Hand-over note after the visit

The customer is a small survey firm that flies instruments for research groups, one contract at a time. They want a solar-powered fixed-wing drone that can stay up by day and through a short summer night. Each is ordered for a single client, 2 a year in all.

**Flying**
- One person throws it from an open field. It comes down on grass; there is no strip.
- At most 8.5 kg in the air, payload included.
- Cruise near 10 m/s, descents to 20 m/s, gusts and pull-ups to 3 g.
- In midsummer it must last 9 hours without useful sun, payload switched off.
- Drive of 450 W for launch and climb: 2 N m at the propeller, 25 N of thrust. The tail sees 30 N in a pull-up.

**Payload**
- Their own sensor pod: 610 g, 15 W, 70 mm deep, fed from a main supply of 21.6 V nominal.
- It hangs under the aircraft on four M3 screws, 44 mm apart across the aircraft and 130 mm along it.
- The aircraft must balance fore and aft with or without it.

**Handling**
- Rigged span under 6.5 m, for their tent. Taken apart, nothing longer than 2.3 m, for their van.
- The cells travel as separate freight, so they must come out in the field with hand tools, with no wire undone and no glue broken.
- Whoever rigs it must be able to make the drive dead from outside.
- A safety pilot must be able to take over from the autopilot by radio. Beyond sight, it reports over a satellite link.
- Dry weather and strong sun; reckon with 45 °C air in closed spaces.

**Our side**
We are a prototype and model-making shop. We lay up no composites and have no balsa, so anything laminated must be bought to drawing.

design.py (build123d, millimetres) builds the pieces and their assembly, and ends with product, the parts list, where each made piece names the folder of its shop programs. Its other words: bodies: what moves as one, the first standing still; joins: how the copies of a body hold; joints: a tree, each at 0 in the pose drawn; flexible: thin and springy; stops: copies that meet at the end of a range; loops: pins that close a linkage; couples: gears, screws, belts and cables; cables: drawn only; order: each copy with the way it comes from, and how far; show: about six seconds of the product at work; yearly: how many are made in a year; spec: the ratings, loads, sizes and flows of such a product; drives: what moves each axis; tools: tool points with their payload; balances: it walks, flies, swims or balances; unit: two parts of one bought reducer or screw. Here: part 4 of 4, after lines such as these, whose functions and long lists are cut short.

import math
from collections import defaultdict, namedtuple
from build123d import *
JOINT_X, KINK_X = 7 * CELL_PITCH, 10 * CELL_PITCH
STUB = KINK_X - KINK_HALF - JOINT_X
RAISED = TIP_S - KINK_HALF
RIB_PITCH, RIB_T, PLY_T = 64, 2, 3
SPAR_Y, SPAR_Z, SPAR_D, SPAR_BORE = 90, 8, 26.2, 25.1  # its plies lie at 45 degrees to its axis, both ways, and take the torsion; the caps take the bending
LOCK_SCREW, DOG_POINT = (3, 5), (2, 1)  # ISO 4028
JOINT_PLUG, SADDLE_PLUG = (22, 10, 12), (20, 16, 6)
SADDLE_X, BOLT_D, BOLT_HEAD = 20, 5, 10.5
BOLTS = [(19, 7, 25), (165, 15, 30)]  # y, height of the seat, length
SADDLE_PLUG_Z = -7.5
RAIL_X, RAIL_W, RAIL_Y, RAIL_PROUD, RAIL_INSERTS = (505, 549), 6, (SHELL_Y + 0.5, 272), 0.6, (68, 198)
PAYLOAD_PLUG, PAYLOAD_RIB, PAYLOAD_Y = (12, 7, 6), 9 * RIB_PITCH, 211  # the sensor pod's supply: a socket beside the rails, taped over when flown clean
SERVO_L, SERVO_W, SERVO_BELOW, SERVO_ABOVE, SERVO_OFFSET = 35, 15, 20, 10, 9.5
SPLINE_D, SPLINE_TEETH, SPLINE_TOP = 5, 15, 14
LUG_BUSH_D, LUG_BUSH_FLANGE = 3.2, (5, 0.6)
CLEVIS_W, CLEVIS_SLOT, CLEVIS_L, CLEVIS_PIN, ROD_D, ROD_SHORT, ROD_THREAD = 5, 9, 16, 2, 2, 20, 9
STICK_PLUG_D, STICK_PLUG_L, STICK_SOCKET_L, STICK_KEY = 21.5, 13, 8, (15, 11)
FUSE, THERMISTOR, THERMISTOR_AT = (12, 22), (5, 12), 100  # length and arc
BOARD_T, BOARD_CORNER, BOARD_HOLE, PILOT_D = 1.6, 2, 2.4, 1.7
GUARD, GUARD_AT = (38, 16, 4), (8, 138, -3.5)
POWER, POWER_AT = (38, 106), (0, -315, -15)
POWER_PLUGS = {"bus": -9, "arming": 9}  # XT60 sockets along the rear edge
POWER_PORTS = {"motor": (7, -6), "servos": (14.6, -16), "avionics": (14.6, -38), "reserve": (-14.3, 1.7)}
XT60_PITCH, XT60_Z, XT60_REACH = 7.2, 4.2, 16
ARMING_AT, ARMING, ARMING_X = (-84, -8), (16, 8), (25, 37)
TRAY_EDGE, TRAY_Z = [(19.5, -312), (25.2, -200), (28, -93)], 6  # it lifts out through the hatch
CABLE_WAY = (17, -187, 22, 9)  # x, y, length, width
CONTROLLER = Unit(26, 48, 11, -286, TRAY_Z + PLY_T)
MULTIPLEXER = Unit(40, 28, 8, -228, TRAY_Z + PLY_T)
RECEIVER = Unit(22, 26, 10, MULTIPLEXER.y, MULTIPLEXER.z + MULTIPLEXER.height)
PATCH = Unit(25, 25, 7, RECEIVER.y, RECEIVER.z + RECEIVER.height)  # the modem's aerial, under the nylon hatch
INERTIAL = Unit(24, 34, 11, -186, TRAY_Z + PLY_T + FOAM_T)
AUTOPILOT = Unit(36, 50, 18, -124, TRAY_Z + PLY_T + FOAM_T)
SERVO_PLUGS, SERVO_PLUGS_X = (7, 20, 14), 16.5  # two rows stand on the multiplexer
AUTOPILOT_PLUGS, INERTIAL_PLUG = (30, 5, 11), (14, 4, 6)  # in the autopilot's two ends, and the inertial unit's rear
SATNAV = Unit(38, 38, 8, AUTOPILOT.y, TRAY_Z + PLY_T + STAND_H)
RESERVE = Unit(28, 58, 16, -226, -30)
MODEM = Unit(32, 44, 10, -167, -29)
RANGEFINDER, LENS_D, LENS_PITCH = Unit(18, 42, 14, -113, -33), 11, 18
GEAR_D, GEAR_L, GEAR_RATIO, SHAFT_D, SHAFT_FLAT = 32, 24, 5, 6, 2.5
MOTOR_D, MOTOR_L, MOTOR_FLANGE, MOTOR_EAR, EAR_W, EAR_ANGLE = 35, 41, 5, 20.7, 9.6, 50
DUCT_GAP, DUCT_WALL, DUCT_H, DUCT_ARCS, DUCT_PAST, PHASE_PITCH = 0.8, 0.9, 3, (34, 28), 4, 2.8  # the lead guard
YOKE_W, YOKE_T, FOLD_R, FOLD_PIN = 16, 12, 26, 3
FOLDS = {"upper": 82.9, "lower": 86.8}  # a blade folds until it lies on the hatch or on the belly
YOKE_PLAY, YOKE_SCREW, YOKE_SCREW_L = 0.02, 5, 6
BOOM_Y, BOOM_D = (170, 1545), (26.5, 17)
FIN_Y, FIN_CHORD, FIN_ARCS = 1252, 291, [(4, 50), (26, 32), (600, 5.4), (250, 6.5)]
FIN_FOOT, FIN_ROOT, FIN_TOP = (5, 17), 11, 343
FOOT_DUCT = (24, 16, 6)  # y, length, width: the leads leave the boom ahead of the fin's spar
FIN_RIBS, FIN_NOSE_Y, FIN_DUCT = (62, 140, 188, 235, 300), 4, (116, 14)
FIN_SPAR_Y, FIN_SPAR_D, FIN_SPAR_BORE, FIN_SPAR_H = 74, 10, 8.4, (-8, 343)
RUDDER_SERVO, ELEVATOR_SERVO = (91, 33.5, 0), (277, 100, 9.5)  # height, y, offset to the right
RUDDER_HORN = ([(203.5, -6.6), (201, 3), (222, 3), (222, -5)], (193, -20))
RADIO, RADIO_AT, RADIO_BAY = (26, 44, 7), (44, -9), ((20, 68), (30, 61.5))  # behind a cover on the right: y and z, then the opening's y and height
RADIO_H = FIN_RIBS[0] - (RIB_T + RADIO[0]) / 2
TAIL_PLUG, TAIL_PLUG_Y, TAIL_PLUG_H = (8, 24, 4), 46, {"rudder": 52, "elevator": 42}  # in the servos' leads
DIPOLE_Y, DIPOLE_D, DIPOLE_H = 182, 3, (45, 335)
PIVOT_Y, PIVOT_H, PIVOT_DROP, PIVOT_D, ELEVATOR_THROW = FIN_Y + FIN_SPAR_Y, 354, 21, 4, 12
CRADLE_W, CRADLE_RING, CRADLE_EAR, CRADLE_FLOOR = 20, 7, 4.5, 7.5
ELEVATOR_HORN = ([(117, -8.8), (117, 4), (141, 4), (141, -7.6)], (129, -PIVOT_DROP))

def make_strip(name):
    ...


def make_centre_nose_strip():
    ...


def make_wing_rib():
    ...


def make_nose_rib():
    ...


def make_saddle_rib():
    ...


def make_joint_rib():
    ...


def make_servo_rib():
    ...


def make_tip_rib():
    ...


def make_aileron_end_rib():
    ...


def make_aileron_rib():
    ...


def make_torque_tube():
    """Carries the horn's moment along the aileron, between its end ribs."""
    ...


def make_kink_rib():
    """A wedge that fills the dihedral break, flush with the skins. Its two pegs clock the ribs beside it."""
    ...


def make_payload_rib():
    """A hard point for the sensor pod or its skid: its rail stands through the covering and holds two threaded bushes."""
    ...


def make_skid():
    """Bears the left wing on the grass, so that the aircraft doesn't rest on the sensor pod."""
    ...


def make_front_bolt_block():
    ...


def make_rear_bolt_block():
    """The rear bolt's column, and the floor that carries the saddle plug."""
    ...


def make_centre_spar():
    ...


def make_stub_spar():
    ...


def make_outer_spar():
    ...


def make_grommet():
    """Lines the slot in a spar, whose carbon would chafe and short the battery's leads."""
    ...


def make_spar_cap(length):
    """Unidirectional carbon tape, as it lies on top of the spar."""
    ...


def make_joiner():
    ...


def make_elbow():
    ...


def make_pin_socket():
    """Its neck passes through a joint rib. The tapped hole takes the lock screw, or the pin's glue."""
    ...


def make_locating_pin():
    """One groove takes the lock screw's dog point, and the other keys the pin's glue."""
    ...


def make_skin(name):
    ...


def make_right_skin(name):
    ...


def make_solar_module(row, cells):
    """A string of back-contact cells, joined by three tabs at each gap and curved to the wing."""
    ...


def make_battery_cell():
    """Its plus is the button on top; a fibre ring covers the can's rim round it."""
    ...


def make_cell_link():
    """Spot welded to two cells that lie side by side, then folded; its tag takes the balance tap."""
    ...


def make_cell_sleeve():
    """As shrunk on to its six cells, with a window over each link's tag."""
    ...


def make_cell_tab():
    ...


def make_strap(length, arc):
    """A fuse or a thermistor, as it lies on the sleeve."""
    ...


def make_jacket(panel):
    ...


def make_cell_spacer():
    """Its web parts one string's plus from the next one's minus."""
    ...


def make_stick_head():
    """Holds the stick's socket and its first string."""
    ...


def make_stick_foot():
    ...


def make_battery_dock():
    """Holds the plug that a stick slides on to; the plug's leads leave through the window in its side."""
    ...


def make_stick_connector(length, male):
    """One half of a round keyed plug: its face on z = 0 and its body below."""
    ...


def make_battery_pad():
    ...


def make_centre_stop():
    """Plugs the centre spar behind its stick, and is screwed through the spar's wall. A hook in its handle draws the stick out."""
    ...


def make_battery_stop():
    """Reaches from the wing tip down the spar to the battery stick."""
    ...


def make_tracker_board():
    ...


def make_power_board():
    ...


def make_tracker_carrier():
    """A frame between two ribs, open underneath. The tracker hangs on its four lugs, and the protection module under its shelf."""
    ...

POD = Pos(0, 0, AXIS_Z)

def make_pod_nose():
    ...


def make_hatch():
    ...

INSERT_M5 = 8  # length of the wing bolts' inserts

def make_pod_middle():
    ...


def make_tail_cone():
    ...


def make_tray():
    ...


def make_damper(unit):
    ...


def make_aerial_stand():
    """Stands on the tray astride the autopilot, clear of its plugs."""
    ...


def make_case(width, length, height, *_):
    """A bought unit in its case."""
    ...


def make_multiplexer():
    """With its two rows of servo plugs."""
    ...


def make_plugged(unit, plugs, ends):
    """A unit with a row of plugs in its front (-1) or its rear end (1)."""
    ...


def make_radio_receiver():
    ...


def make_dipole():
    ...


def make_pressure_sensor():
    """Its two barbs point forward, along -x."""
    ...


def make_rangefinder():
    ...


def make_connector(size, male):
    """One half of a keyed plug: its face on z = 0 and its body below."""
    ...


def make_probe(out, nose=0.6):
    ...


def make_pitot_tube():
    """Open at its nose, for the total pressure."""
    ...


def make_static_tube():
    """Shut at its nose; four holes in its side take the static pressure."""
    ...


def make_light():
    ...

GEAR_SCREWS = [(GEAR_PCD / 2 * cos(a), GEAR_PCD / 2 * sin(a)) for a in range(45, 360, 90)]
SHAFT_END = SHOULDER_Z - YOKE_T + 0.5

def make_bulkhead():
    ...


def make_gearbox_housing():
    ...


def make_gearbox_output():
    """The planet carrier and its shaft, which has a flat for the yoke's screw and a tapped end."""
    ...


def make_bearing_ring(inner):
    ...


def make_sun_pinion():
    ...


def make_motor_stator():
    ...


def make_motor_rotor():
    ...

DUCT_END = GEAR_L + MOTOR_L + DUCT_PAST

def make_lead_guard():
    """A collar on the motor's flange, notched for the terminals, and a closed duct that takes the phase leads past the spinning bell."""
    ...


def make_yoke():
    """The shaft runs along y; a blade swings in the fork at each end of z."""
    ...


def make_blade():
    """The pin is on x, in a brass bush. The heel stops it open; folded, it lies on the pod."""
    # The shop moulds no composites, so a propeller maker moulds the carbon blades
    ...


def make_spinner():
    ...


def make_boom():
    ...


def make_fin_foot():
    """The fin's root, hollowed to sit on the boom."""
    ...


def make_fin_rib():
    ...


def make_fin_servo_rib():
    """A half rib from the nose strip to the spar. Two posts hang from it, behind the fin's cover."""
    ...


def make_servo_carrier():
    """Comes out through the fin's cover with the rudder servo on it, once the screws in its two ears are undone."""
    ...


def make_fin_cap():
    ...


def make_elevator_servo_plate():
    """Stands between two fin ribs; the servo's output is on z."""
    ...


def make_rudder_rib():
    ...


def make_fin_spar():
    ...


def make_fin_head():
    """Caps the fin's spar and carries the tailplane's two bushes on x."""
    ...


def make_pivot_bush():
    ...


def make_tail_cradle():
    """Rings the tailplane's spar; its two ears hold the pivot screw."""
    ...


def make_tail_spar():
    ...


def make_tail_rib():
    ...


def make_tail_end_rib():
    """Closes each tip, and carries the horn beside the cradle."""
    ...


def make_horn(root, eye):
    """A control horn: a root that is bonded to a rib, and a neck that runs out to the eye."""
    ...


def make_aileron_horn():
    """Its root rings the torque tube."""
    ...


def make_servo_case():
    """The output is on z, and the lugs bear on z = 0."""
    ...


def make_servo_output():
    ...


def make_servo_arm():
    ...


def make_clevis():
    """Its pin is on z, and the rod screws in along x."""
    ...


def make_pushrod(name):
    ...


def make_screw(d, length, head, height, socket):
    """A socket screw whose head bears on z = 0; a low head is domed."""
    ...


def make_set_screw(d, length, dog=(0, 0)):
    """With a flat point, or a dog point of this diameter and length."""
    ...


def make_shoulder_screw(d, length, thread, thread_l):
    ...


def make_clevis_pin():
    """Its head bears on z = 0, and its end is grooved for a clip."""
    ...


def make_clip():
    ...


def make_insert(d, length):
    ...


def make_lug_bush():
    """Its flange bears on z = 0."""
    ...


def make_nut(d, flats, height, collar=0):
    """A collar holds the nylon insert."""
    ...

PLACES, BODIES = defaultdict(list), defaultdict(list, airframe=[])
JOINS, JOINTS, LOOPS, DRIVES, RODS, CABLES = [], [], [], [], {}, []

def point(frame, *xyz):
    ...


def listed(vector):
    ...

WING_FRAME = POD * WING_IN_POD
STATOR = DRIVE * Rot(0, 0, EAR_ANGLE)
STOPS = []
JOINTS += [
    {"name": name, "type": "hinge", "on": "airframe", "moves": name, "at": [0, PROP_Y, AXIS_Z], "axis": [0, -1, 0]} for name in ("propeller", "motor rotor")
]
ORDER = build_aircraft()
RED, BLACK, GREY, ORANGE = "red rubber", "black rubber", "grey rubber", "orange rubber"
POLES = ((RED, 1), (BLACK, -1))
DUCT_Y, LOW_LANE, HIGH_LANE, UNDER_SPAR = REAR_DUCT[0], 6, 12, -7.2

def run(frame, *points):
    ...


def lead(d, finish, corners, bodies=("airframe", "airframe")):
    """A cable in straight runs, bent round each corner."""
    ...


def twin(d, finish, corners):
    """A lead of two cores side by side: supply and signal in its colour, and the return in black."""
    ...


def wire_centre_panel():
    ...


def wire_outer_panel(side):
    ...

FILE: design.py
def wire_pod():
    def port(name, offset=0):
        return POWER_AT[0] + POWER_PORTS[name][0] + offset, POWER_AT[1] + POWER_PORTS[name][1]

    def front(unit):
        return unit.y - unit.length / 2

    def rear(unit):
        return unit.y + unit.length / 2

    def socket(x, y):
        return run(WING_FRAME, (x, DUCT_Y + y, SADDLE_PLUG_Z - SADDLE_PLUG[2]))

    def servo_plug(side, y):
        """Up out of one of the multiplexer's plugs."""
        return [(side * SERVO_PLUGS_X, MULTIPLEXER.y + y, z) for z in (plugs_top, over)]

    top, contacts = POWER_AT[2] + BOARD_T, POWER_AT[1] + (POWER[1] - XT60_REACH) / 2 - 1
    level, deck, plugs_top = top + XT60_Z, TRAY_Z + PLY_T, MULTIPLEXER.z + MULTIPLEXER.height + SERVO_PLUGS[2]
    over, ahead, behind = plugs_top + 5, front(AUTOPILOT) - AUTOPILOT_PLUGS[1], rear(AUTOPILOT) + AUTOPILOT_PLUGS[1]
    for finish, pole in POLES:
        x = POWER_PLUGS["bus"] + pole * XT60_PITCH / 2
        lead(3, finish, socket(-7, -4 * pole) + run(POD, (-7, DUCT_Y - 4 * pole - 2, level + 2 - 2 * pole), (x, 40, level), (x, contacts, level)))
        x, y = POWER_PLUGS["arming"] + pole * XT60_PITCH / 2, ARMING_AT[0] - pole * XT60_PITCH / 2
        lead(3, RED, run(POD, (x, contacts, level), (x, y, ARMING_AT[1]), (ARMING_X[0], y, ARMING_AT[1])))
        (x, y), z = port("motor", pole * XT60_PITCH / 2), CONTROLLER.z + CONTROLLER.height
        lead(3, finish, run(POD, (x, y, top), (x, y, z + 10.5), (x, y + 20, z + 10.5), (x, y + 20, z)))
    for k, finish in enumerate((RED, "yellow rubber", BLACK)):
        x, y = -3 - 3.5 * k, PHASE_PITCH * (k - 1)
        duct = run(POD * STATOR, (-MOTOR_EAR, y, DUCT_END + 8), (-MOTOR_EAR, y, GEAR_L + MOTOR_FLANGE))
        lead(2.4, finish, run(POD, (x, front(CONTROLLER), deck + 6), (x, -326, deck + 6)) + duct)

    x, y = SERVO_PLUGS_X, front(MULTIPLEXER)
    twin(1.4, ORANGE, run(POD, *servo_plug(1, -8), (x, y - 8, over), (x, y - 12, deck + 3), (x, front(CONTROLLER), deck + 3), (*port("servos"), deck + 3), (*port("servos"), top)))
    twin(1.2, GREY, run(POD, (*port("avionics"), top), (*port("avionics"), 17), (17, -300, 18), (22.5, -262, 15), (22.5, -180, 15), (13, -165, 21), (13, ahead, 21)))
    master, pack, low = (-ARMING_X[0], *ARMING_AT), RESERVE.z + RESERVE.height, -1
    for x, y, start in ((-20, master[1] - 6, [(0, rear(RESERVE) - 8, pack), (0, rear(RESERVE) - 8, low)]), (-17, master[1] - 2, [(*port("reserve", 1), top), (*port("reserve", 1), low)])):
        lead(1.2, RED, run(POD, *start, (x, rear(RESERVE) + 4, low), (x, y, master[2]), (master[0], y, master[2])))
    lead(1.2, BLACK, run(POD, (*port("reserve", -1), top), (*port("reserve", -1), low + 2), (0, RESERVE.y, low + 2), (0, RESERVE.y, pack)))
    twin(0.9, GREY, socket(-2, 4) + run(POD, (-2, DUCT_Y + 2, -2), (-17, 0, -2), (-17, master[1] + 4, master[2]), (master[0], master[1] + 4, master[2])))

    x, y = -SERVO_PLUGS_X, front(MULTIPLEXER)
    twin(0.9, ORANGE, run(POD, *servo_plug(-1, -8), (x, y - 5, over), (x, y - 9, deck + 5), (-10, y - 15, deck + 3), (-10, rear(CONTROLLER), deck + 3)))
    y, z = rear(RECEIVER), RECEIVER.z + 5
    twin(0.9, GREY, run(POD, *servo_plug(-1, 8), (x, y + 7, over), (-6, y + 7, z), (-6, y, z)))
    twin(1, GREY, run(POD, *servo_plug(-1, 0), (-21, y, over), (-21, -174, over), (-13, -163, 21), (-13, ahead, 21)))
    twin(0.9, GREY, run(POD, (0, rear(INERTIAL) + INERTIAL_PLUG[1], INERTIAL.z + 6), (0, ahead, INERTIAL.z + 6)))
    twin(0.9, GREY, run(POD, (0, front(SATNAV), SATNAV.z + 4), (0, ahead - 7, SATNAV.z + 4), (0, ahead - 7, 24), (0, ahead, 24)))
    for x, unit in ((12, MODEM), (6, RANGEFINDER)):
        z, loop = unit.z + 6, behind + 12
        twin(0.9, GREY, run(POD, (x, rear(unit), z), (x, loop, z), (x, loop, 19), (x, behind, 19)))
    y, z = CABLE_WAY[1] + 3, PATCH.z + 4
    lead(1.8, BLACK, run(POD, (-13, y, MODEM.z + MODEM.height), (-13, y, -12), (-CABLE_WAY[0], y, 0), (-CABLE_WAY[0], y, z), (-5, y - 20, z), (-5, rear(PATCH), z)))
    twin(1, GREY, socket(3, 4) + run(POD, (3, DUCT_Y + 2, 20), (-3, 0, 20), (-3, behind, 20)))

    def under_tray(plug, x, lane):
        y = CABLE_WAY[1] - 5
        return run(POD, *servo_plug(1, plug), (x, y, over), (x, y, 1), (lane, y + 20, 1))

    def to_fin(lane, y):
        """Down the boom, to the duct in the fin's foot."""
        return run(POD, (lane, BOOM_Y[0], lane), (lane, FIN_Y + y - 20, lane), (0, FIN_Y + y, lane))

    def in_fin(*corners):
        return run(POD, *[(x, FIN_Y + y, h) for x, y, h in corners])

    twin(1, ORANGE, under_tray(-3, 19, 4) + run(POD, (7, DUCT_Y - 6, 1)) + socket(7, -4))
    for name, plug, x, lane, y in (("rudder", 2, 16.7, 1.9, FOOT_DUCT[0] - 4), ("elevator", 7, 14.5, 0, FOOT_DUCT[0])):
        h = TAIL_PLUG_H[name]
        twin(0.9, ORANGE, under_tray(plug, x, lane) + to_fin(lane, y) + in_fin((0, y, h), (0, TAIL_PLUG_Y - TAIL_PLUG[1] / 2, h)))
    y, h, case, level = TAIL_PLUG_Y + TAIL_PLUG[1] / 2, TAIL_PLUG_H["rudder"], RUDDER_SERVO[1] + SERVO_OFFSET + SERVO_L / 2, RUDDER_SERVO[0] - 7.5
    twin(0.9, ORANGE, in_fin((0, y, h), (0, y + 4, h), (0, y + 4, h + 16), (0, case + 4.5, level - 7), (0, case + 4.5, level), (0, case, level)))
    h, level = TAIL_PLUG_H["elevator"], ELEVATOR_SERVO[0] - SERVO_OFFSET - 10
    past_spar = (0, y, h), (0, y + 3, h), (7.5, FIN_SPAR_Y - 6, h), (7.5, FIN_SPAR_Y + 8, h), (0, FIN_DUCT[0], h)
    twin(0.9, ORANGE, in_fin(*past_spar, (0, FIN_DUCT[0], level), (0, ELEVATOR_SERVO[1] + SERVO_W / 2, level)))
    x, y, h = RADIO_AT[1] + RADIO[2] / 2, FOOT_DUCT[0] + 4, RADIO_H - RADIO[0] / 2
    start = run(POD, (-10, behind, 18), (-10, -40, 18), (-1.9, 30, -1.9))
    twin(0.9, GREY, start + to_fin(-1.9, y) + in_fin((0, y, FIN_FOOT[1] + 4), (x, y, h - 5), (x, y, h)))
    lead(1.2, BLACK, in_fin((x - 1.5, RADIO_AT[0] + RADIO[1] / 2, h + 4), (x - 1.5, FIN_SPAR_Y + 10, h + 4), (0, DIPOLE_Y, h + 2), (0, DIPOLE_Y, DIPOLE_H[0])))


wire_centre_panel()
wire_outer_panel(1)
wire_outer_panel(-1)
wire_pod()


def copies(name, piece):
    return [place * piece for place in PLACES[name]]


def made(name, material, finish):
    return {"folder": name.lower().replace(" ", "_"), "material": material, "finish": finish}


def tapped(d, pitch, mouth, end):
    return {"male": False, "d": d, "pitch": pitch, "from": list(mouth), "to": list(end)}


def threaded_end(screw, pitch):
    _, shoulder, d, length = screw
    return tapped(d, pitch, (0, 0, -shoulder), (0, 0, -shoulder - length)) | {"male": True}


def flying(propeller, left=0, right=0, rudder=0, elevator=0):
    servos = {"left aileron servo": left, "right aileron servo": right, "rudder servo": rudder, "elevator servo": elevator}
    return {"move": {"propeller": propeller, **servos}, "seconds": 1.1, "steady": True}


BLADE_SCREW, PIVOT_SCREW = (FOLD_PIN, YOKE_W, 2.5, 4), (PIVOT_D, CRADLE_W, 3, 5)  # shoulder and thread
GEARMOTOR = "brushless motor 22 V 450 W, 450 rpm a volt, with planetary gearbox 5:1 on two ball bearings"
SERVO = "brushless servo 6 V, 15 mm, sealed, with contactless position sensor"

if __name__ == "__main__":
    assembly = Compound(children=[
        *copies("Centre spar", make_centre_spar()),  # Centre spar
        *copies("Centre spar cap", make_spar_cap(2 * JOINT_X)),  # Centre spar cap
        *copies("Stub spar", make_stub_spar()),  # Stub spar
        *copies("Stub spar cap", make_spar_cap(STUB)),  # Stub spar cap
        *copies("Outer spar", make_outer_spar()),  # Outer spar
        *copies("Outer spar cap", make_spar_cap(RAISED)),  # Outer spar cap
        *copies("Wing rib", make_wing_rib()),  # Wing rib
        *copies("Nose rib", make_nose_rib()),  # Nose rib
        *copies("Aileron rib", make_aileron_rib()),  # Aileron rib
        *copies("Aileron end rib", make_aileron_end_rib()),  # Aileron end rib
        *copies("Torque tube", make_torque_tube()),  # Torque tube
        *copies("Saddle rib", make_saddle_rib()),  # Saddle rib
        *copies("Joint rib", make_joint_rib()),  # Joint rib
        *copies("Servo rib", make_servo_rib()),  # Servo rib
        *copies("Tip rib", make_tip_rib()),  # Tip rib
        *copies("Kink rib", make_kink_rib()),  # Kink rib
        *copies("Payload rib", make_payload_rib()),  # Payload rib
        *copies("Skid", make_skid()),  # Skid
        *copies("Front bolt block", make_front_bolt_block()),  # Front bolt block
        *copies("Rear bolt block", make_rear_bolt_block()),  # Rear bolt block
        *copies("Tracker carrier", make_tracker_carrier()),  # Tracker carrier
        *copies("Grommet", make_grommet()),  # Grommet
        *copies("Cell spacer", make_cell_spacer()),  # Cell spacer
        *copies("Stick head", make_stick_head()),  # Stick head
        *copies("Stick foot", make_stick_foot()),  # Stick foot
        *copies("Battery dock", make_battery_dock()),  # Battery dock
        *copies("Centre stop", make_centre_stop()),  # Centre stop
        *copies("Battery stop", make_battery_stop()),  # Battery stop
        *copies("Joiner", make_joiner()),  # Joiner
        *copies("Spar elbow", make_elbow()),  # Spar elbow
        *copies("Pin socket", make_pin_socket()),  # Pin socket
        *copies("Centre nose strip", make_centre_nose_strip()),  # Centre nose strip
        *copies("Stub nose strip", make_strip("Stub nose strip")),  # Stub nose strip
        *copies("Outer nose strip", make_strip("Outer nose strip")),  # Outer nose strip
        *copies("Centre stringer", make_strip("Centre stringer")),  # Centre stringer
        *copies("Stub stringer", make_strip("Stub stringer")),  # Stub stringer
        *copies("Outer stringer", make_strip("Outer stringer")),  # Outer stringer
        *copies("Centre trailing edge", make_strip("Centre trailing edge")),  # Centre trailing edge
        *copies("Stub trailing edge", make_strip("Stub trailing edge")),  # Stub trailing edge
        *copies("Outer trailing edge", make_strip("Outer trailing edge")),  # Outer trailing edge
        *copies("Aileron trailing edge", make_strip("Aileron trailing edge")),  # Aileron trailing edge
        *copies("Hinge spar", make_strip("Hinge spar")),  # Hinge spar
        *copies("Aileron spar", make_strip("Aileron spar")),  # Aileron spar
        *copies("Fin nose strip", make_strip("Fin nose strip")),  # Fin nose strip
        *copies("Fin post", make_strip("Fin post")),  # Fin post
        *copies("Rudder spar", make_strip("Rudder spar")),  # Rudder spar
        *copies("Rudder trailing edge", make_strip("Rudder trailing edge")),  # Rudder trailing edge
        *copies("Tail nose strip", make_strip("Tail nose strip")),  # Tail nose strip
        *copies("Tail trailing edge", make_strip("Tail trailing edge")),  # Tail trailing edge
        *copies("Centre leading edge", make_skin("Centre leading edge")),  # Centre leading edge
        *copies("Stub leading edge", make_skin("Stub leading edge")),  # Stub leading edge
        *copies("Outer leading edge", make_skin("Outer leading edge")),  # Outer leading edge
        *copies("Centre upper skin", make_skin("Centre upper skin")),  # Centre upper skin
        *copies("Stub upper skin", make_skin("Stub upper skin")),  # Stub upper skin
        *copies("Left upper skin", make_skin("Outer upper skin")),  # Left upper skin
        *copies("Right upper skin", make_right_skin("Outer upper skin")),  # Right upper skin
        *copies("Aileron upper skin", make_skin("Aileron upper skin")),  # Aileron upper skin
        *copies("Centre film", make_skin("Centre film")),  # Centre film
        *copies("Stub film", make_skin("Stub film")),  # Stub film
        *copies("Left film", make_skin("Outer film")),  # Left film
        *copies("Right film", make_right_skin("Outer film")),  # Right film
        *copies("Left aileron film", make_skin("Aileron film")),  # Left aileron film
        *copies("Right aileron film", make_right_skin("Aileron film")),  # Right aileron film
        *copies("Fin left film", make_skin("Fin left film")),  # Fin left film
        *copies("Fin right film", make_skin("Fin right film")),  # Fin right film
        *copies("Tracker cover", make_skin("Tracker cover")),  # Tracker cover
        *copies("Sensor cover", make_skin("Sensor cover")),  # Sensor cover
        *copies("Left servo cover", make_skin("Wing servo cover")),  # Left servo cover
        *copies("Right servo cover", make_right_skin("Wing servo cover")),  # Right servo cover
        *copies("Fin cover", make_skin("Fin cover")),  # Fin cover
        *copies("Radio cover", make_skin("Radio cover")),  # Radio cover
        *copies("Rudder left film", make_skin("Rudder left film")),  # Rudder left film
        *copies("Rudder right film", make_skin("Rudder right film")),  # Rudder right film
        *copies("Tail leading edge", make_skin("Tail leading edge")),  # Tail leading edge
        *copies("Tail upper film", make_skin("Tail upper film")),  # Tail upper film
        *copies("Tail lower film", make_skin("Tail lower film")),  # Tail lower film
        *copies("Joint tape", make_skin("Joint tape")),  # Joint tape
        *copies("Screw patch", make_skin("Screw patch")),  # Screw patch
        *copies("Socket patch", make_skin("Socket patch")),  # Socket patch
        *copies("Aileron hinge tape", make_skin("Aileron hinge tape")),  # Aileron hinge tape
        *copies("Rudder hinge tape", make_skin("Rudder hinge tape")),  # Rudder hinge tape
        *copies("Centre front module", make_solar_module("front", 14)),  # Centre front module
        *copies("Centre rear module", make_solar_module("rear", 14)),  # Centre rear module
        *copies("Stub front module", make_solar_module("front", 3)),  # Stub front module
        *copies("Stub rear module", make_solar_module("rear", 3)),  # Stub rear module
        *copies("Outer front module", make_solar_module("front", 12)),  # Outer front module
        *copies("Outer rear module", make_solar_module("rear", 5)),  # Outer rear module
        *copies("Aileron module", make_solar_module("rear", 7)),  # Aileron module
        *copies("Battery cell", make_battery_cell()),  # Battery cell
        *copies("Cell sleeve", make_cell_sleeve()),  # Cell sleeve
        *copies("Cell tab", make_cell_tab()),  # Cell tab
        *copies("Battery pad", make_battery_pad()),  # Battery pad
        *copies("Cell link", make_cell_link()),  # Cell link
        *copies("String fuse", make_strap(*FUSE)),  # String fuse
        *copies("Cell thermistor", make_strap(*THERMISTOR)),  # Cell thermistor
        *copies("Centre jacket", make_jacket("Centre")),  # Centre jacket
        *copies("Outer jacket", make_jacket("Outer")),  # Outer jacket
        *copies("Stick socket", make_stick_connector(STICK_SOCKET_L, False)),  # Stick socket
        *copies("Dock plug", make_stick_connector(STICK_PLUG_L, True)),  # Dock plug
        *copies("Battery protection", make_case(*GUARD)),  # Battery protection
        *copies("Tracker board", make_tracker_board()),  # Tracker board
        *copies("Power board", make_power_board()),  # Power board
        *copies("Joint plug", make_connector(JOINT_PLUG, True)),  # Joint plug
        *copies("Joint socket", make_connector(JOINT_PLUG, False)),  # Joint socket
        *copies("Saddle plug", make_connector(SADDLE_PLUG, True)),  # Saddle plug
        *copies("Saddle socket", make_connector(SADDLE_PLUG, False)),  # Saddle socket
        *copies("Payload socket", make_connector(PAYLOAD_PLUG, False)),  # Payload socket
        *copies("Pitot tube", make_pitot_tube()),  # Pitot tube
        *copies("Static tube", make_static_tube()),  # Static tube
        *copies("Temperature sensor", make_probe(10)),  # Temperature sensor
        *copies("Pressure sensor", make_pressure_sensor()),  # Pressure sensor
        *copies("Left light", make_light()),  # Left light
        *copies("Right light", make_light()),  # Right light
        *copies("Pod nose", make_pod_nose()),  # Pod nose
        *copies("Pod middle", make_pod_middle()),  # Pod middle
        *copies("Tail cone", make_tail_cone()),  # Tail cone
        *copies("Hatch", make_hatch()),  # Hatch
        *copies("Tray", make_tray()),  # Tray
        *copies("Aerial stand", make_aerial_stand()),  # Aerial stand
        *copies("Inertial unit damper", make_damper(INERTIAL)),  # Inertial unit damper
        *copies("Autopilot damper", make_damper(AUTOPILOT)),  # Autopilot damper
        *copies("Speed controller", make_case(*CONTROLLER)),  # Speed controller
        *copies("Multiplexer", make_multiplexer()),  # Multiplexer
        *copies("Radio receiver", make_radio_receiver()),  # Radio receiver
        *copies("Modem aerial", make_case(*PATCH)),  # Modem aerial
        *copies("Inertial unit", make_plugged(INERTIAL, INERTIAL_PLUG, [1])),  # Inertial unit
        *copies("Autopilot", make_plugged(AUTOPILOT, AUTOPILOT_PLUGS, [-1, 1])),  # Autopilot
        *copies("Satellite receiver", make_case(*SATNAV)),  # Satellite receiver
        *copies("Reserve pack", make_case(*RESERVE)),  # Reserve pack
        *copies("Satellite modem", make_case(*MODEM)),  # Satellite modem
        *copies("Rangefinder", make_rangefinder()),  # Rangefinder
        *copies("Telemetry radio", make_case(*RADIO)),  # Telemetry radio
        *copies("Telemetry aerial", make_dipole()),  # Telemetry aerial
        *copies("Servo plug", make_case(*TAIL_PLUG)),  # Servo plug
        *copies("Arming socket", make_connector((*ARMING, ARMING_X[1] - ARMING_X[0]), False)),  # Arming socket
        *copies("Arming plug", make_connector((*ARMING, 6), True)),  # Arming plug
        *copies("Master socket", make_connector((*ARMING, ARMING_X[1] - ARMING_X[0]), False)),  # Master socket
        *copies("Master plug", make_connector((*ARMING, 6), True)),  # Master plug
        *copies("Bulkhead", make_bulkhead()),  # Bulkhead
        *copies("Gearbox housing", make_gearbox_housing()),  # Gearbox housing
        *copies("Gearbox output", make_gearbox_output()),  # Gearbox output
        *copies("Bearing outer ring", make_bearing_ring(False)),  # Bearing outer ring
        *copies("Bearing inner ring", make_bearing_ring(True)),  # Bearing inner ring
        *copies("Sun pinion", make_sun_pinion()),  # Sun pinion
        *copies("Motor stator", make_motor_stator()),  # Motor stator
        *copies("Motor rotor", make_motor_rotor()),  # Motor rotor
        *copies("Lead guard", make_lead_guard()),  # Lead guard
        *copies("Yoke", make_yoke()),  # Yoke
        *copies("Blade", make_blade()),  # Blade
        *copies("Spinner", make_spinner()),  # Spinner
        *copies("Boom", make_boom()),  # Boom
        *copies("Fin spar", make_fin_spar()),  # Fin spar
        *copies("Tail spar", make_tail_spar()),  # Tail spar
        *copies("Fin foot", make_fin_foot()),  # Fin foot
        *copies("Fin rib", make_fin_rib()),  # Fin rib
        *copies("Rudder rib", make_rudder_rib()),  # Rudder rib
        *copies("Tail rib", make_tail_rib()),  # Tail rib
        *copies("Tail root rib", make_tail_end_rib()),  # Tail root rib
        *copies("Tail tip", make_tail_end_rib()),  # Tail tip
        *copies("Fin servo rib", make_fin_servo_rib()),  # Fin servo rib
        *copies("Servo carrier", make_servo_carrier()),  # Servo carrier
        *copies("Fin cap", make_fin_cap()),  # Fin cap
        *copies("Elevator servo plate", make_elevator_servo_plate()),  # Elevator servo plate
        *copies("Fin head", make_fin_head()),  # Fin head
        *copies("Tail cradle", make_tail_cradle()),  # Tail cradle
        *copies("Pivot bush", make_pivot_bush()),  # Pivot bush
        *copies("Servo case", make_servo_case()),  # Servo case
        *copies("Servo output", make_servo_output()),  # Servo output
        *copies("Servo arm", make_servo_arm()),  # Servo arm
        *copies("Clevis", make_clevis()),  # Clevis
        *copies("Aileron horn", make_aileron_horn()),  # Aileron horn
        *copies("Aileron pushrod", make_pushrod("Aileron pushrod")),  # Aileron pushrod
        *copies("Rudder horn", make_horn(*RUDDER_HORN)),  # Rudder horn
        *copies("Rudder pushrod", make_pushrod("Rudder pushrod")),  # Rudder pushrod
        *copies("Elevator horn", make_horn(*ELEVATOR_HORN)),  # Elevator horn
        *copies("Elevator pushrod", make_pushrod("Elevator pushrod")),  # Elevator pushrod
        *copies("Front wing bolt", make_screw(BOLT_D, BOLTS[0][2], 9.5, 2.75, 3)),  # Front wing bolt
        *copies("Rear wing bolt", make_screw(BOLT_D, BOLTS[1][2], 9.5, 2.75, 3)),  # Rear wing bolt
        *copies("Gearbox screw", make_screw(3, 8, 5.7, 1.65, 2)),  # Gearbox screw
        *copies("Cover screw", make_screw(3, 6, 5.7, 1.65, 2)),  # Cover screw
        *copies("Spinner screw", make_screw(3, 16, 5.5, 3, 2.5)),  # Spinner screw
        *copies("Arm screw", make_screw(2.5, 5, 4.7, 1.35, 1.5)),  # Arm screw
        *copies("Lug screw", make_screw(2, 5, 3.8, 2, 1.5)),  # Lug screw
        *copies("Lug bush", make_lug_bush()),  # Lug bush
        *copies("Lock nut", make_nut(ROD_D, 4, 1.6)),  # Lock nut
        *copies("Board screw", make_screw(2.2, 6.5, 4.2, 1.8, 1.5)),  # Board screw
        *copies("Carrier screw", make_screw(2.2, 6.5, 4.2, 1.8, 1.5)),  # Carrier screw
        *copies("Tray screw", make_screw(2.2, 9.5, 4.2, 1.8, 1.5)),  # Tray screw
        *copies("Lock screw", make_set_screw(*LOCK_SCREW, DOG_POINT)),  # Lock screw
        *copies("Yoke screw", make_set_screw(YOKE_SCREW, YOKE_SCREW_L)),  # Yoke screw
        *copies("Locating pin", make_locating_pin()),  # Locating pin
        *copies("Pivot screw", make_shoulder_screw(*PIVOT_SCREW)),  # Pivot screw
        *copies("Pivot nut", make_nut(3, 5.5, 2.4, 1.6)),  # Pivot nut
        *copies("Blade screw", make_shoulder_screw(*BLADE_SCREW)),  # Blade screw
        *copies("Blade nut", make_nut(2.5, 5, 2, 0.75)),  # Blade nut
        *copies("Clevis pin", make_clevis_pin()),  # Clevis pin
        *copies("Clevis clip", make_clip()),  # Clevis clip
        *copies("Insert M3", make_insert(3, 4)),  # Insert M3
        *copies("Threaded bush", make_insert(3, PLY_T)),  # Threaded bush
        *copies("Insert M5", make_insert(BOLT_D, INSERT_M5)),  # Insert M5
    ])

product = {
    "name": "Solar aircraft",
    "yearly": 2,
    "pieces": {
        "Centre spar": {"bought": "roll-wrapped carbon fibre tube 26.2 x 25.1 x 1792, plies crossed at 45 degrees, slotted and drilled to drawing", "finish": "#1c1d20 plastic", "grams": 123},
        "Centre spar cap": {"bought": "unidirectional carbon fibre tape 8 x 0.5 x 1792", "finish": "#1c1d20 plastic", "grams": 11.3},
        "Stub spar": {"bought": "roll-wrapped carbon fibre tube 26.2 x 25.1 x 381, plies crossed at 45 degrees", "finish": "#1c1d20 plastic", "grams": 26},
        "Stub spar cap": {"bought": "unidirectional carbon fibre tape 8 x 0.5 x 381", "finish": "#1c1d20 plastic", "grams": 2.4},
        "Outer spar": {"bought": "roll-wrapped carbon fibre tube 26.2 x 25.1 x 1542, plies crossed at 45 degrees, slotted to drawing", "finish": "#1c1d20 plastic", "grams": 106},
        "Outer spar cap": {"bought": "unidirectional carbon fibre tape 8 x 0.5 x 1542", "finish": "#1c1d20 plastic", "grams": 9.8},
        "Wing rib": made("Wing rib", "spruce", "spruce"),
        "Nose rib": made("Nose rib", "spruce", "spruce"),
        "Aileron rib": made("Aileron rib", "spruce", "spruce"),
        "Aileron end rib": made("Aileron end rib", "spruce", "spruce"),
        "Torque tube": {"bought": "carbon fibre tube 12 x 11.2 x 900, wound at 45 degrees", "finish": "#1c1d20 plastic", "grams": 20},
        "Saddle rib": made("Saddle rib", "plywood", "plywood"),
        "Joint rib": made("Joint rib", "plywood", "plywood"),
        "Servo rib": made("Servo rib", "plywood", "plywood"),
        "Tip rib": made("Tip rib", "plywood", "plywood"),
        "Kink rib": made("Kink rib", "PA12", "#4a544c plastic"),
        "Payload rib": made("Payload rib", "plywood", "plywood"),
        "Skid": made("Skid", "PA12", "black plastic"),
        "Front bolt block": made("Front bolt block", "PA12", "#e6e4dc plastic"),
        "Rear bolt block": made("Rear bolt block", "PA12", "#e6e4dc plastic"),
        "Tracker carrier": made("Tracker carrier", "PA12", "#e6e4dc plastic"),
        "Grommet": {"bought": "oval rubber grommet for a slot 14 x 12", "finish": "black rubber", "grams": 0.2, "material": "rubber"},
        "Cell spacer": made("Cell spacer", "PA12", "#e6e4dc plastic"),
        "Stick head": made("Stick head", "PA12", "#e6e4dc plastic"),
        "Stick foot": made("Stick foot", "PA12", "#e6e4dc plastic"),
        "Battery dock": made("Battery dock", "PA12", "#e6e4dc plastic"),
        "Centre stop": made("Centre stop", "PA12", "#e6e4dc plastic"),
        "Battery stop": made("Battery stop", "PA12", "#2a2c2e plastic"),
        "Joiner": made("Joiner", "aluminium 7075-T6", "aluminium"),
        "Spar elbow": made("Spar elbow", "aluminium 6061-T6", "aluminium"),
        "Pin socket": made("Pin socket", "aluminium 6061-T6", "aluminium"),
        "Centre nose strip": made("Centre nose strip", "spruce", "spruce"),
        "Stub nose strip": made("Stub nose strip", "spruce", "spruce"),
        "Outer nose strip": made("Outer nose strip", "spruce", "spruce"),
        "Centre stringer": made("Centre stringer", "spruce", "spruce"),
        "Stub stringer": made("Stub stringer", "spruce", "spruce"),
        "Outer stringer": made("Outer stringer", "spruce", "spruce"),
        "Centre trailing edge": made("Centre trailing edge", "spruce", "spruce"),
        "Stub trailing edge": made("Stub trailing edge", "spruce", "spruce"),
        "Outer trailing edge": made("Outer trailing edge", "spruce", "spruce"),
        "Aileron trailing edge": made("Aileron trailing edge", "spruce", "spruce"),
        "Hinge spar": made("Hinge spar", "spruce", "spruce"),
        "Aileron spar": made("Aileron spar", "spruce", "spruce"),
        "Fin nose strip": made("Fin nose strip", "spruce", "spruce"),
        "Fin post": made("Fin post", "spruce", "spruce"),
        "Rudder spar": made("Rudder spar", "spruce", "spruce"),
        "Rudder trailing edge": made("Rudder trailing edge", "spruce", "spruce"),
        "Tail nose strip": made("Tail nose strip", "spruce", "spruce"),
        "Tail trailing edge": made("Tail trailing edge", "spruce", "spruce"),
        "Centre leading edge": made("Centre leading edge", "PC", "#f2f2ee plastic"),
        "Stub leading edge": made("Stub leading edge", "PC", "#f2f2ee plastic"),
        "Outer leading edge": made("Outer leading edge", "PC", "#f2f2ee plastic"),
        "Centre upper skin": made("Centre upper skin", "PET", "#efe9c4 plastic"),
        "Stub upper skin": made("Stub upper skin", "PET", "#efe9c4 plastic"),
        "Left upper skin": made("Left upper skin", "PET", "#efe9c4 plastic"),
        "Right upper skin": made("Right upper skin", "PET", "#efe9c4 plastic"),
        "Aileron upper skin": made("Aileron upper skin", "PET", "#efe9c4 plastic"),
        "Centre film": made("Centre film", "PET", "#37423c plastic"),
        "Stub film": made("Stub film", "PET", "#37423c plastic"),
        "Left film": made("Left film", "PET", "#37423c plastic"),
        "Right film": made("Right film", "PET", "#37423c plastic"),
        "Left aileron film": made("Left aileron film", "PET", "#37423c plastic"),
        "Right aileron film": made("Right aileron film", "PET", "#37423c plastic"),
        "Fin left film": made("Fin left film", "PET", "#f2f2ee plastic"),
        "Fin right film": made("Fin right film", "PET", "#f2f2ee plastic"),
        "Tracker cover": made("Tracker cover", "PC", "#37423c plastic"),
        "Sensor cover": made("Sensor cover", "PC", "#37423c plastic"),
        "Left servo cover": made("Left servo cover", "PC", "#37423c plastic"),
        "Right servo cover": made("Right servo cover", "PC", "#37423c plastic"),
        "Fin cover": made("Fin cover", "PC", "#a5a5a8 plastic"),
        "Radio cover": made("Radio cover", "PC", "#f2f2ee plastic"),
        "Rudder left film": made("Rudder left film", "PET", "#f2f2ee plastic"),
        "Rudder right film": made("Rudder right film", "PET", "#f2f2ee plastic"),
        "Tail leading edge": made("Tail leading edge", "PET", "#f2f2ee plastic"),
        "Tail upper film": made("Tail upper film", "PET", "#2bb0e2 plastic"),
        "Tail lower film": made("Tail lower film", "PET", "#0a8fd0 clear"),
        "Joint tape": {"bought": "polyester tape 19 x 0.08", "finish": "#7d8462 plastic", "grams": 0.7, "material": "PET", "flexible": True},
        "Screw patch": {"bought": "polyester tape 19 x 0.08", "finish": "#37423c plastic", "grams": 0.03, "material": "PET", "flexible": True},
        "Socket patch": {"bought": "polyester tape 19 x 0.08", "finish": "#37423c plastic", "grams": 0.03, "material": "PET", "flexible": True},
        "Aileron hinge tape": {"bought": "polyester hinge tape 14 x 0.08", "finish": "#f2f2ee plastic", "grams": 1.4, "material": "PET", "flexible": True},
        "Rudder hinge tape": {"bought": "polyester hinge tape 14 x 0.08", "finish": "#f2f2ee plastic", "grams": 0.5, "material": "PET", "flexible": True},
        "Centre front module": {"bought": "encapsulated solar cell string, 14 back-contact cells 125 mm, 8.0 V 5.8 A", "finish": "#0d1230 plastic", "grams": 112},
        "Centre rear module": {"bought": "encapsulated solar cell string, 14 back-contact cells 125 mm, 8.0 V 5.8 A", "finish": "#0d1230 plastic", "grams": 112},
        "Stub front module": {"bought": "encapsulated solar cell string, 3 back-contact cells 125 mm, 1.7 V 5.8 A", "finish": "#0d1230 plastic", "grams": 24},
        "Stub rear module": {"bought": "encapsulated solar cell string, 3 back-contact cells 125 mm, 1.7 V 5.8 A", "finish": "#0d1230 plastic", "grams": 24},
        "Outer front module": {"bought": "encapsulated solar cell string, 12 back-contact cells 125 mm, 6.8 V 5.8 A", "finish": "#0d1230 plastic", "grams": 96},
        "Outer rear module": {"bought": "encapsulated solar cell string, 5 back-contact cells 125 mm, 2.8 V 5.8 A", "finish": "#0d1230 plastic", "grams": 40},
        "Aileron module": {"bought": "encapsulated solar cell string, 7 back-contact cells 125 mm, 4.0 V 5.8 A", "finish": "#0d1230 plastic", "grams": 56},
        "Battery cell": {"bought": "lithium-ion cell 18650, 3.6 V 3.4 Ah, flat steel can for spot welding, with fibre ring", "finish": "steel", "grams": 47.5, "material": "steel DC01"},
        "Cell sleeve": {"bought": "heat-shrink sleeve for 18650 cells, 395 long, punched", "finish": "#2b2d30 plastic", "grams": 4, "material": "PET"},
        "Cell tab": made("Cell tab", "stainless steel 304", "stainless steel"),
        "Battery pad": made("Battery pad", "foam", "dark grey foam"),
        "Cell link": {"bought": "folding nickel strip 7 x 0.3, with solder tag", "finish": "nickel", "grams": 0.4},
        "String fuse": {"bought": "fuse 7 A 32 V, with nickel straps for spot welding", "finish": "nickel", "grams": 0.2},
        "Cell thermistor": {"bought": "film thermistor 10 kilohm", "finish": "#b06a20 plastic", "grams": 0.05},
        "Centre jacket": {"bought": "polyester insulating tube 24.6 x 0.1 x 1599", "finish": "clear", "grams": 17, "material": "PET"},
        "Outer jacket": {"bought": "polyester insulating tube 24.6 x 0.1 x 1202", "finish": "clear", "grams": 12.8, "material": "PET"},
        "Stick socket": {"bought": "round keyed socket 21.5, 2 power and 7 signal contacts, 20 A", "finish": "#2e7d4f plastic", "grams": 4},
        "Dock plug": {"bought": "round keyed right-angle plug 21.5, 2 power and 7 signal contacts, 20 A", "finish": "#2e7d4f plastic", "grams": 6},
        "Battery protection": {"bought": "6S lithium protection and balancing module 15 A, with thermistor input", "finish": "#1d5fa8 plastic", "grams": 6},
        "Tracker board": made("Tracker board", "FR4", "green"),
        "Power board": made("Power board", "FR4", "green"),
        "Joint plug": {"bought": "keyed plug, 2 power and 8 signal contacts, 30 A", "finish": "#2e7d4f plastic", "grams": 4},
        "Joint socket": {"bought": "keyed socket, 2 power and 8 signal contacts, 30 A", "finish": "#2e7d4f plastic", "grams": 4},
        "Saddle plug": {"bought": "keyed plug, 2 power and 16 signal contacts, 30 A", "finish": "#2e7d4f plastic", "grams": 5},
        "Saddle socket": {"bought": "keyed socket, 2 power and 16 signal contacts, 30 A", "finish": "#2e7d4f plastic", "grams": 5},
        "Payload socket": {"bought": "keyed socket, 2 contacts, 3 A", "finish": "black plastic", "grams": 0.8},
        "Pitot tube": {"bought": "pitot tube 3 x 136", "finish": "#33363b plastic", "grams": 3},
        "Static tube": {"bought": "static pressure tube 3 x 136", "finish": "#33363b plastic", "grams": 3},
        "Temperature sensor": {"bought": "air temperature probe 3 x 34", "finish": "stainless steel", "grams": 1},
        "Pressure sensor": {"bought": "differential pressure sensor 500 Pa, 5 V", "finish": "black plastic", "grams": 4},
        "Left light": {"bought": "red 5 mm LED lamp with built-in resistor, 6 V 20 mA", "finish": "red plastic", "grams": 0.3},
        "Right light": {"bought": "green 5 mm LED lamp with built-in resistor, 6 V 20 mA", "finish": "green plastic", "grams": 0.3},
        "Pod nose": made("Pod nose", "PA12", "#b59a30 paint"),
        "Pod middle": made("Pod middle", "PA12", "#b59a30 paint"),
        "Tail cone": made("Tail cone", "PA12", "#b59a30 paint"),
        "Hatch": made("Hatch", "PA12", "#27405e paint"),
        "Tray": made("Tray", "plywood", "plywood"),
        "Aerial stand": made("Aerial stand", "PA12", "black plastic"),
        "Inertial unit damper": made("Inertial unit damper", "foam", "dark grey foam"),
        "Autopilot damper": made("Autopilot damper", "foam", "dark grey foam"),
        "Speed controller": {"bought": "sensorless brushless speed controller 34 V 55 A, with short-circuit brake", "finish": "#1f6b2e plastic", "grams": 38},
        "Multiplexer": {"bought": "8-channel servo multiplexer 6 V", "finish": "#2f7d4a plastic", "grams": 10},
        "Radio receiver": {"bought": "2.4 GHz radio control receiver 6 V, with two wire aerials", "finish": "grey plastic", "grams": 10},
        "Modem aerial": {"bought": "Iridium patch aerial 25 x 25, 1.6 GHz", "finish": "#d9d2bd plastic", "grams": 10},
        "Inertial unit": {"bought": "ten-axis inertial measurement unit 5 V", "finish": "#77787d plastic", "grams": 15},
        "Autopilot": {"bought": "PX4 autopilot 168 MHz, FMU and IO boards with plugs at both ends, 5 V 1.5 W", "finish": "#1f5a2e plastic", "grams": 38},
        "Satellite receiver": {"bought": "GPS receiver with patch aerial 5 V", "finish": "#9a9a9c plastic", "grams": 17},
        "Reserve pack": {"bought": "lithium polymer battery pack 7.4 V 900 mAh, with protection and thermistor", "finish": "#6f8fa8 plastic", "grams": 50},
        "Satellite modem": {"bought": "Iridium satellite modem 5 V 1 W", "finish": "#1f7a2e plastic", "grams": 22},
        "Rangefinder": {"bought": "laser rangefinder 5 V 0.6 W", "finish": "black plastic", "grams": 16},
        "Telemetry radio": {"bought": "434 MHz telemetry radio 5 V 0.5 W", "finish": "#1f6b2e plastic", "grams": 9},
        "Telemetry aerial": {"bought": "434 MHz sleeve dipole aerial 3 x 290", "finish": "black plastic", "grams": 4},
        "Servo plug": {"bought": "keyed in-line servo plug and socket, 3 contacts", "finish": "black plastic", "grams": 1},
        "Arming socket": {"bought": "XT60 panel socket 60 A", "finish": "yellow plastic", "grams": 4},
        "Arming plug": {"bought": "XT60 shorting plug 60 A, as arming switch", "finish": "#6e2420 plastic", "grams": 4},
        "Master socket": {"bought": "keyed panel socket, 4 contacts, 5 A", "finish": "black plastic", "grams": 3},
        "Master plug": {"bought": "two-pole shorting plug 5 A, as master switch", "finish": "black plastic", "grams": 2},
        "Bulkhead": made("Bulkhead", "aluminium 6061-T6", "aluminium"),
        "Gearbox housing": {"bought": GEARMOTOR, "finish": "#b3201c paint", "grams": 30, "threads": [tapped(3, 0.5, (x, y, 0), (x, y, 7)) for x, y in GEAR_SCREWS]},
        "Gearbox output": {"bought": GEARMOTOR, "finish": "steel", "grams": 32, "threads": [tapped(3, 0.5, (0, 0, SHAFT_END), (0, 0, SHAFT_END + 10))]},
        "Bearing outer ring": {"bought": GEARMOTOR, "finish": "steel", "grams": 1.6},
        "Bearing inner ring": {"bought": GEARMOTOR, "finish": "steel", "grams": 1.1},
        "Sun pinion": {"bought": GEARMOTOR, "finish": "steel", "grams": 1.5},
        "Motor stator": {"bought": GEARMOTOR, "finish": "#b3201c paint", "grams": 85},
        "Motor rotor": {"bought": GEARMOTOR, "finish": "aluminium", "grams": 55},
        "Lead guard": made("Lead guard", "PA12", "black plastic"),
        "Yoke": made("Yoke", "aluminium 7075-T6", "aluminium"),
        "Blade": {"bought": "carbon fibre folding propeller blade 660 x 600, root 8 with brass bush 3, moulded to drawing", "finish": "#4b4f58 plastic", "grams": 32},
        "Spinner": made("Spinner", "aluminium 6061-T6", "white paint"),
        "Boom": {"bought": "tapered high-modulus carbon fibre tail boom 26.5 to 17 x 1375, drilled to drawing", "finish": "#1c1d20 plastic", "grams": 99},
        "Fin spar": {"bought": "roll-wrapped carbon fibre tube 10 x 8.4 x 351", "finish": "#1c1d20 plastic", "grams": 12.5},

        "Tail spar": {"bought": "roll-wrapped carbon fibre tube 10 x 9 x 1014", "finish": "#1c1d20 plastic", "grams": 23.5},
        "Fin foot": made("Fin foot", "PA12", "#f2f2ee plastic"),
        "Fin rib": made("Fin rib", "spruce", "spruce"),
        "Rudder rib": made("Rudder rib", "spruce", "spruce"),
        "Tail rib": made("Tail rib", "spruce", "spruce"),
        "Tail root rib": made("Tail root rib", "spruce", "spruce"),
        "Tail tip": made("Tail tip", "spruce", "#174a80 paint"),
        "Fin servo rib": made("Fin servo rib", "PA12", "#e6e4dc plastic"),
        "Servo carrier": made("Servo carrier", "PA12", "#e6e4dc plastic"),
        "Fin cap": made("Fin cap", "spruce", "spruce"),
        "Elevator servo plate": made("Elevator servo plate", "plywood", "plywood"),
        "Fin head": made("Fin head", "aluminium 6061-T6", "aluminium"),
        "Tail cradle": made("Tail cradle", "aluminium 6061-T6", "aluminium"),
        "Pivot bush": made("Pivot bush", "phosphor bronze", "bronze"),
        "Servo case": {"bought": SERVO, "finish": "#30323a paint", "grams": 28},
        "Servo output": {"bought": SERVO, "finish": "steel", "grams": 2, "threads": [tapped(2.5, 0.45, (0, 0, SPLINE_TOP), (0, 0, SPLINE_TOP - 5))]},
        "Servo arm": {"bought": "aluminium servo arm 25 mm, 15-tooth spline", "finish": "#b3201c paint", "grams": 1.2, "material": "aluminium 6061-T6"},
        "Clevis": {"bought": "aluminium clevis M2", "finish": "aluminium", "grams": 0.6, "threads": [tapped(2, 0.4, (CLEVIS_L, 0, 0), (CLEVIS_SLOT, 0, 0))]},
        "Aileron horn": made("Aileron horn", "phenolic laminate", "#5a4a32 plastic"),
        "Aileron pushrod": made("Aileron pushrod", "stainless steel 304", "stainless steel"),
        "Rudder horn": made("Rudder horn", "phenolic laminate", "#5a4a32 plastic"),
        "Rudder pushrod": made("Rudder pushrod", "stainless steel 304", "stainless steel"),
        "Elevator horn": made("Elevator horn", "phenolic laminate", "#5a4a32 plastic"),
        "Elevator pushrod": made("Elevator pushrod", "stainless steel 304", "stainless steel"),
        "Front wing bolt": {"bought": "ISO7380 M5x25"},
        "Rear wing bolt": {"bought": "ISO7380 M5x30"},
        "Gearbox screw": {"bought": "ISO7380 M3x8"},
        "Cover screw": {"bought": "ISO7380 M3x6"},
        "Spinner screw": {"bought": "ISO4762 M3x16"},
        "Arm screw": {"bought": "ISO7380 M2.5x5"},
        "Lug screw": {"bought": "ISO4762 M2x5"},
        "Lug bush": {"bought": "flanged threaded bush M2, 3.2 x 3.6, for bonding", "finish": "brass", "grams": 0.2, "threads": [tapped(2, 0.4, (0, 0, -PLY_T), (0, 0, LUG_BUSH_FLANGE[1]))]},
        "Lock nut": {"bought": "ISO4032 M2"},
        "Board screw": {"bought": "TAPPING 2.2x6.5"},
        "Carrier screw": {"bought": "TAPPING 2.2x6.5"},
        "Tray screw": {"bought": "TAPPING 2.2x9.5"},
        "Lock screw": {
            "bought": "stainless dog-point set screw M3 x 5 to ISO 4028, with locking patch", "finish": "stainless steel", "grams": 0.2,
            "threads": [tapped(3, 0.5, (0, 0, 0), (0, 0, DOG_POINT[1] - LOCK_SCREW[1])) | {"male": True}],
        },
        "Yoke screw": {"bought": "ISO4026 M5x6"},
        "Locating pin": made("Locating pin", "stainless steel 303", "stainless steel"),
        "Pivot screw": {"bought": "hardened stainless shoulder screw 4 x 20, M3", "finish": "stainless steel", "grams": 2.7, "threads": [threaded_end(PIVOT_SCREW, 0.5)]},
        "Pivot nut": {"bought": "ISO10511 M3"},
        "Blade screw": {"bought": "hardened stainless shoulder screw 3 x 16, M2.5", "finish": "stainless steel", "grams": 1.4, "threads": [threaded_end(BLADE_SCREW, 0.45)]},
        "Blade nut": {"bought": "ISO10511 M2.5"},
        "Clevis pin": {"bought": "stainless clevis pin 2 x 6.3, headed and grooved", "finish": "stainless steel", "grams": 0.2},
        "Clevis clip": {"bought": "DIN6799 1.5"},
        "Insert M3": {"bought": "INSERT M3x4"},
        "Threaded bush": {"bought": "threaded bush M3, 4 x 3, for bonding", "finish": "brass", "grams": 0.15, "threads": [tapped(3, 0.5, (0, 0, 0), (0, 0, -PLY_T))]},
        "Insert M5": {"bought": "INSERT M5x8"},
    },
    "bodies": dict(BODIES),
    "joins": JOINS,
    "joints": JOINTS,
    "stops": STOPS,
    "loops": LOOPS,
    "couples": [{"follows": "motor rotor", "drive": "propeller", "ratio": GEAR_RATIO, "between": ["Sun pinion-1", "Gearbox output-1"], "unit": True}],
    "drives": [{"joint": "propeller", "by": ["Motor stator-1", "Motor rotor-1"], "rated": 1.9, "peak": 2.4, "speed": 12000, "brake": False}, *DRIVES],
    "tools": [{"on": "Payload rib-1", "at": listed(point(WING_FRAME, sum(RAIL_X) / 2, SPAR_Y, -50)), "payload_kg": 0.61}],  # a sensor pod hangs on the two inner payload ribs
    "balances": True,  # it flies; its weight centres at 43% of the chord, ahead of the neutral point at about 52%
    "cables": CABLES,
    "order": ORDER,
    "show": [
        flying(720, elevator=24),
        flying(1440, left=42, right=-27, rudder=-26),
        flying(2160, left=-27, right=42, rudder=26),
        flying(2880, left=58, right=58, elevator=-24),
        flying(3240) | {"steady": False, "seconds": 0.8},
        {"move": {f"{name} fold": angle for name, angle in FOLDS.items()}, "seconds": 1},
    ],
    "spec": {
        "grams": 6970,
        "size": [5650, 2030, None],
        "volts": 21.6,
        "watts": 450,
        "loads": [  # full power, and the tailplane in a pull-up
            {"joint": "propeller", "newton_metres": 2},
            {"on": "Spinner-1", "newtons": 25, "way": [0, -1, 0]},
            {"on": "Tail spar-1", "newtons": 30, "way": [0, 0, -1]},
        ],
    },
}
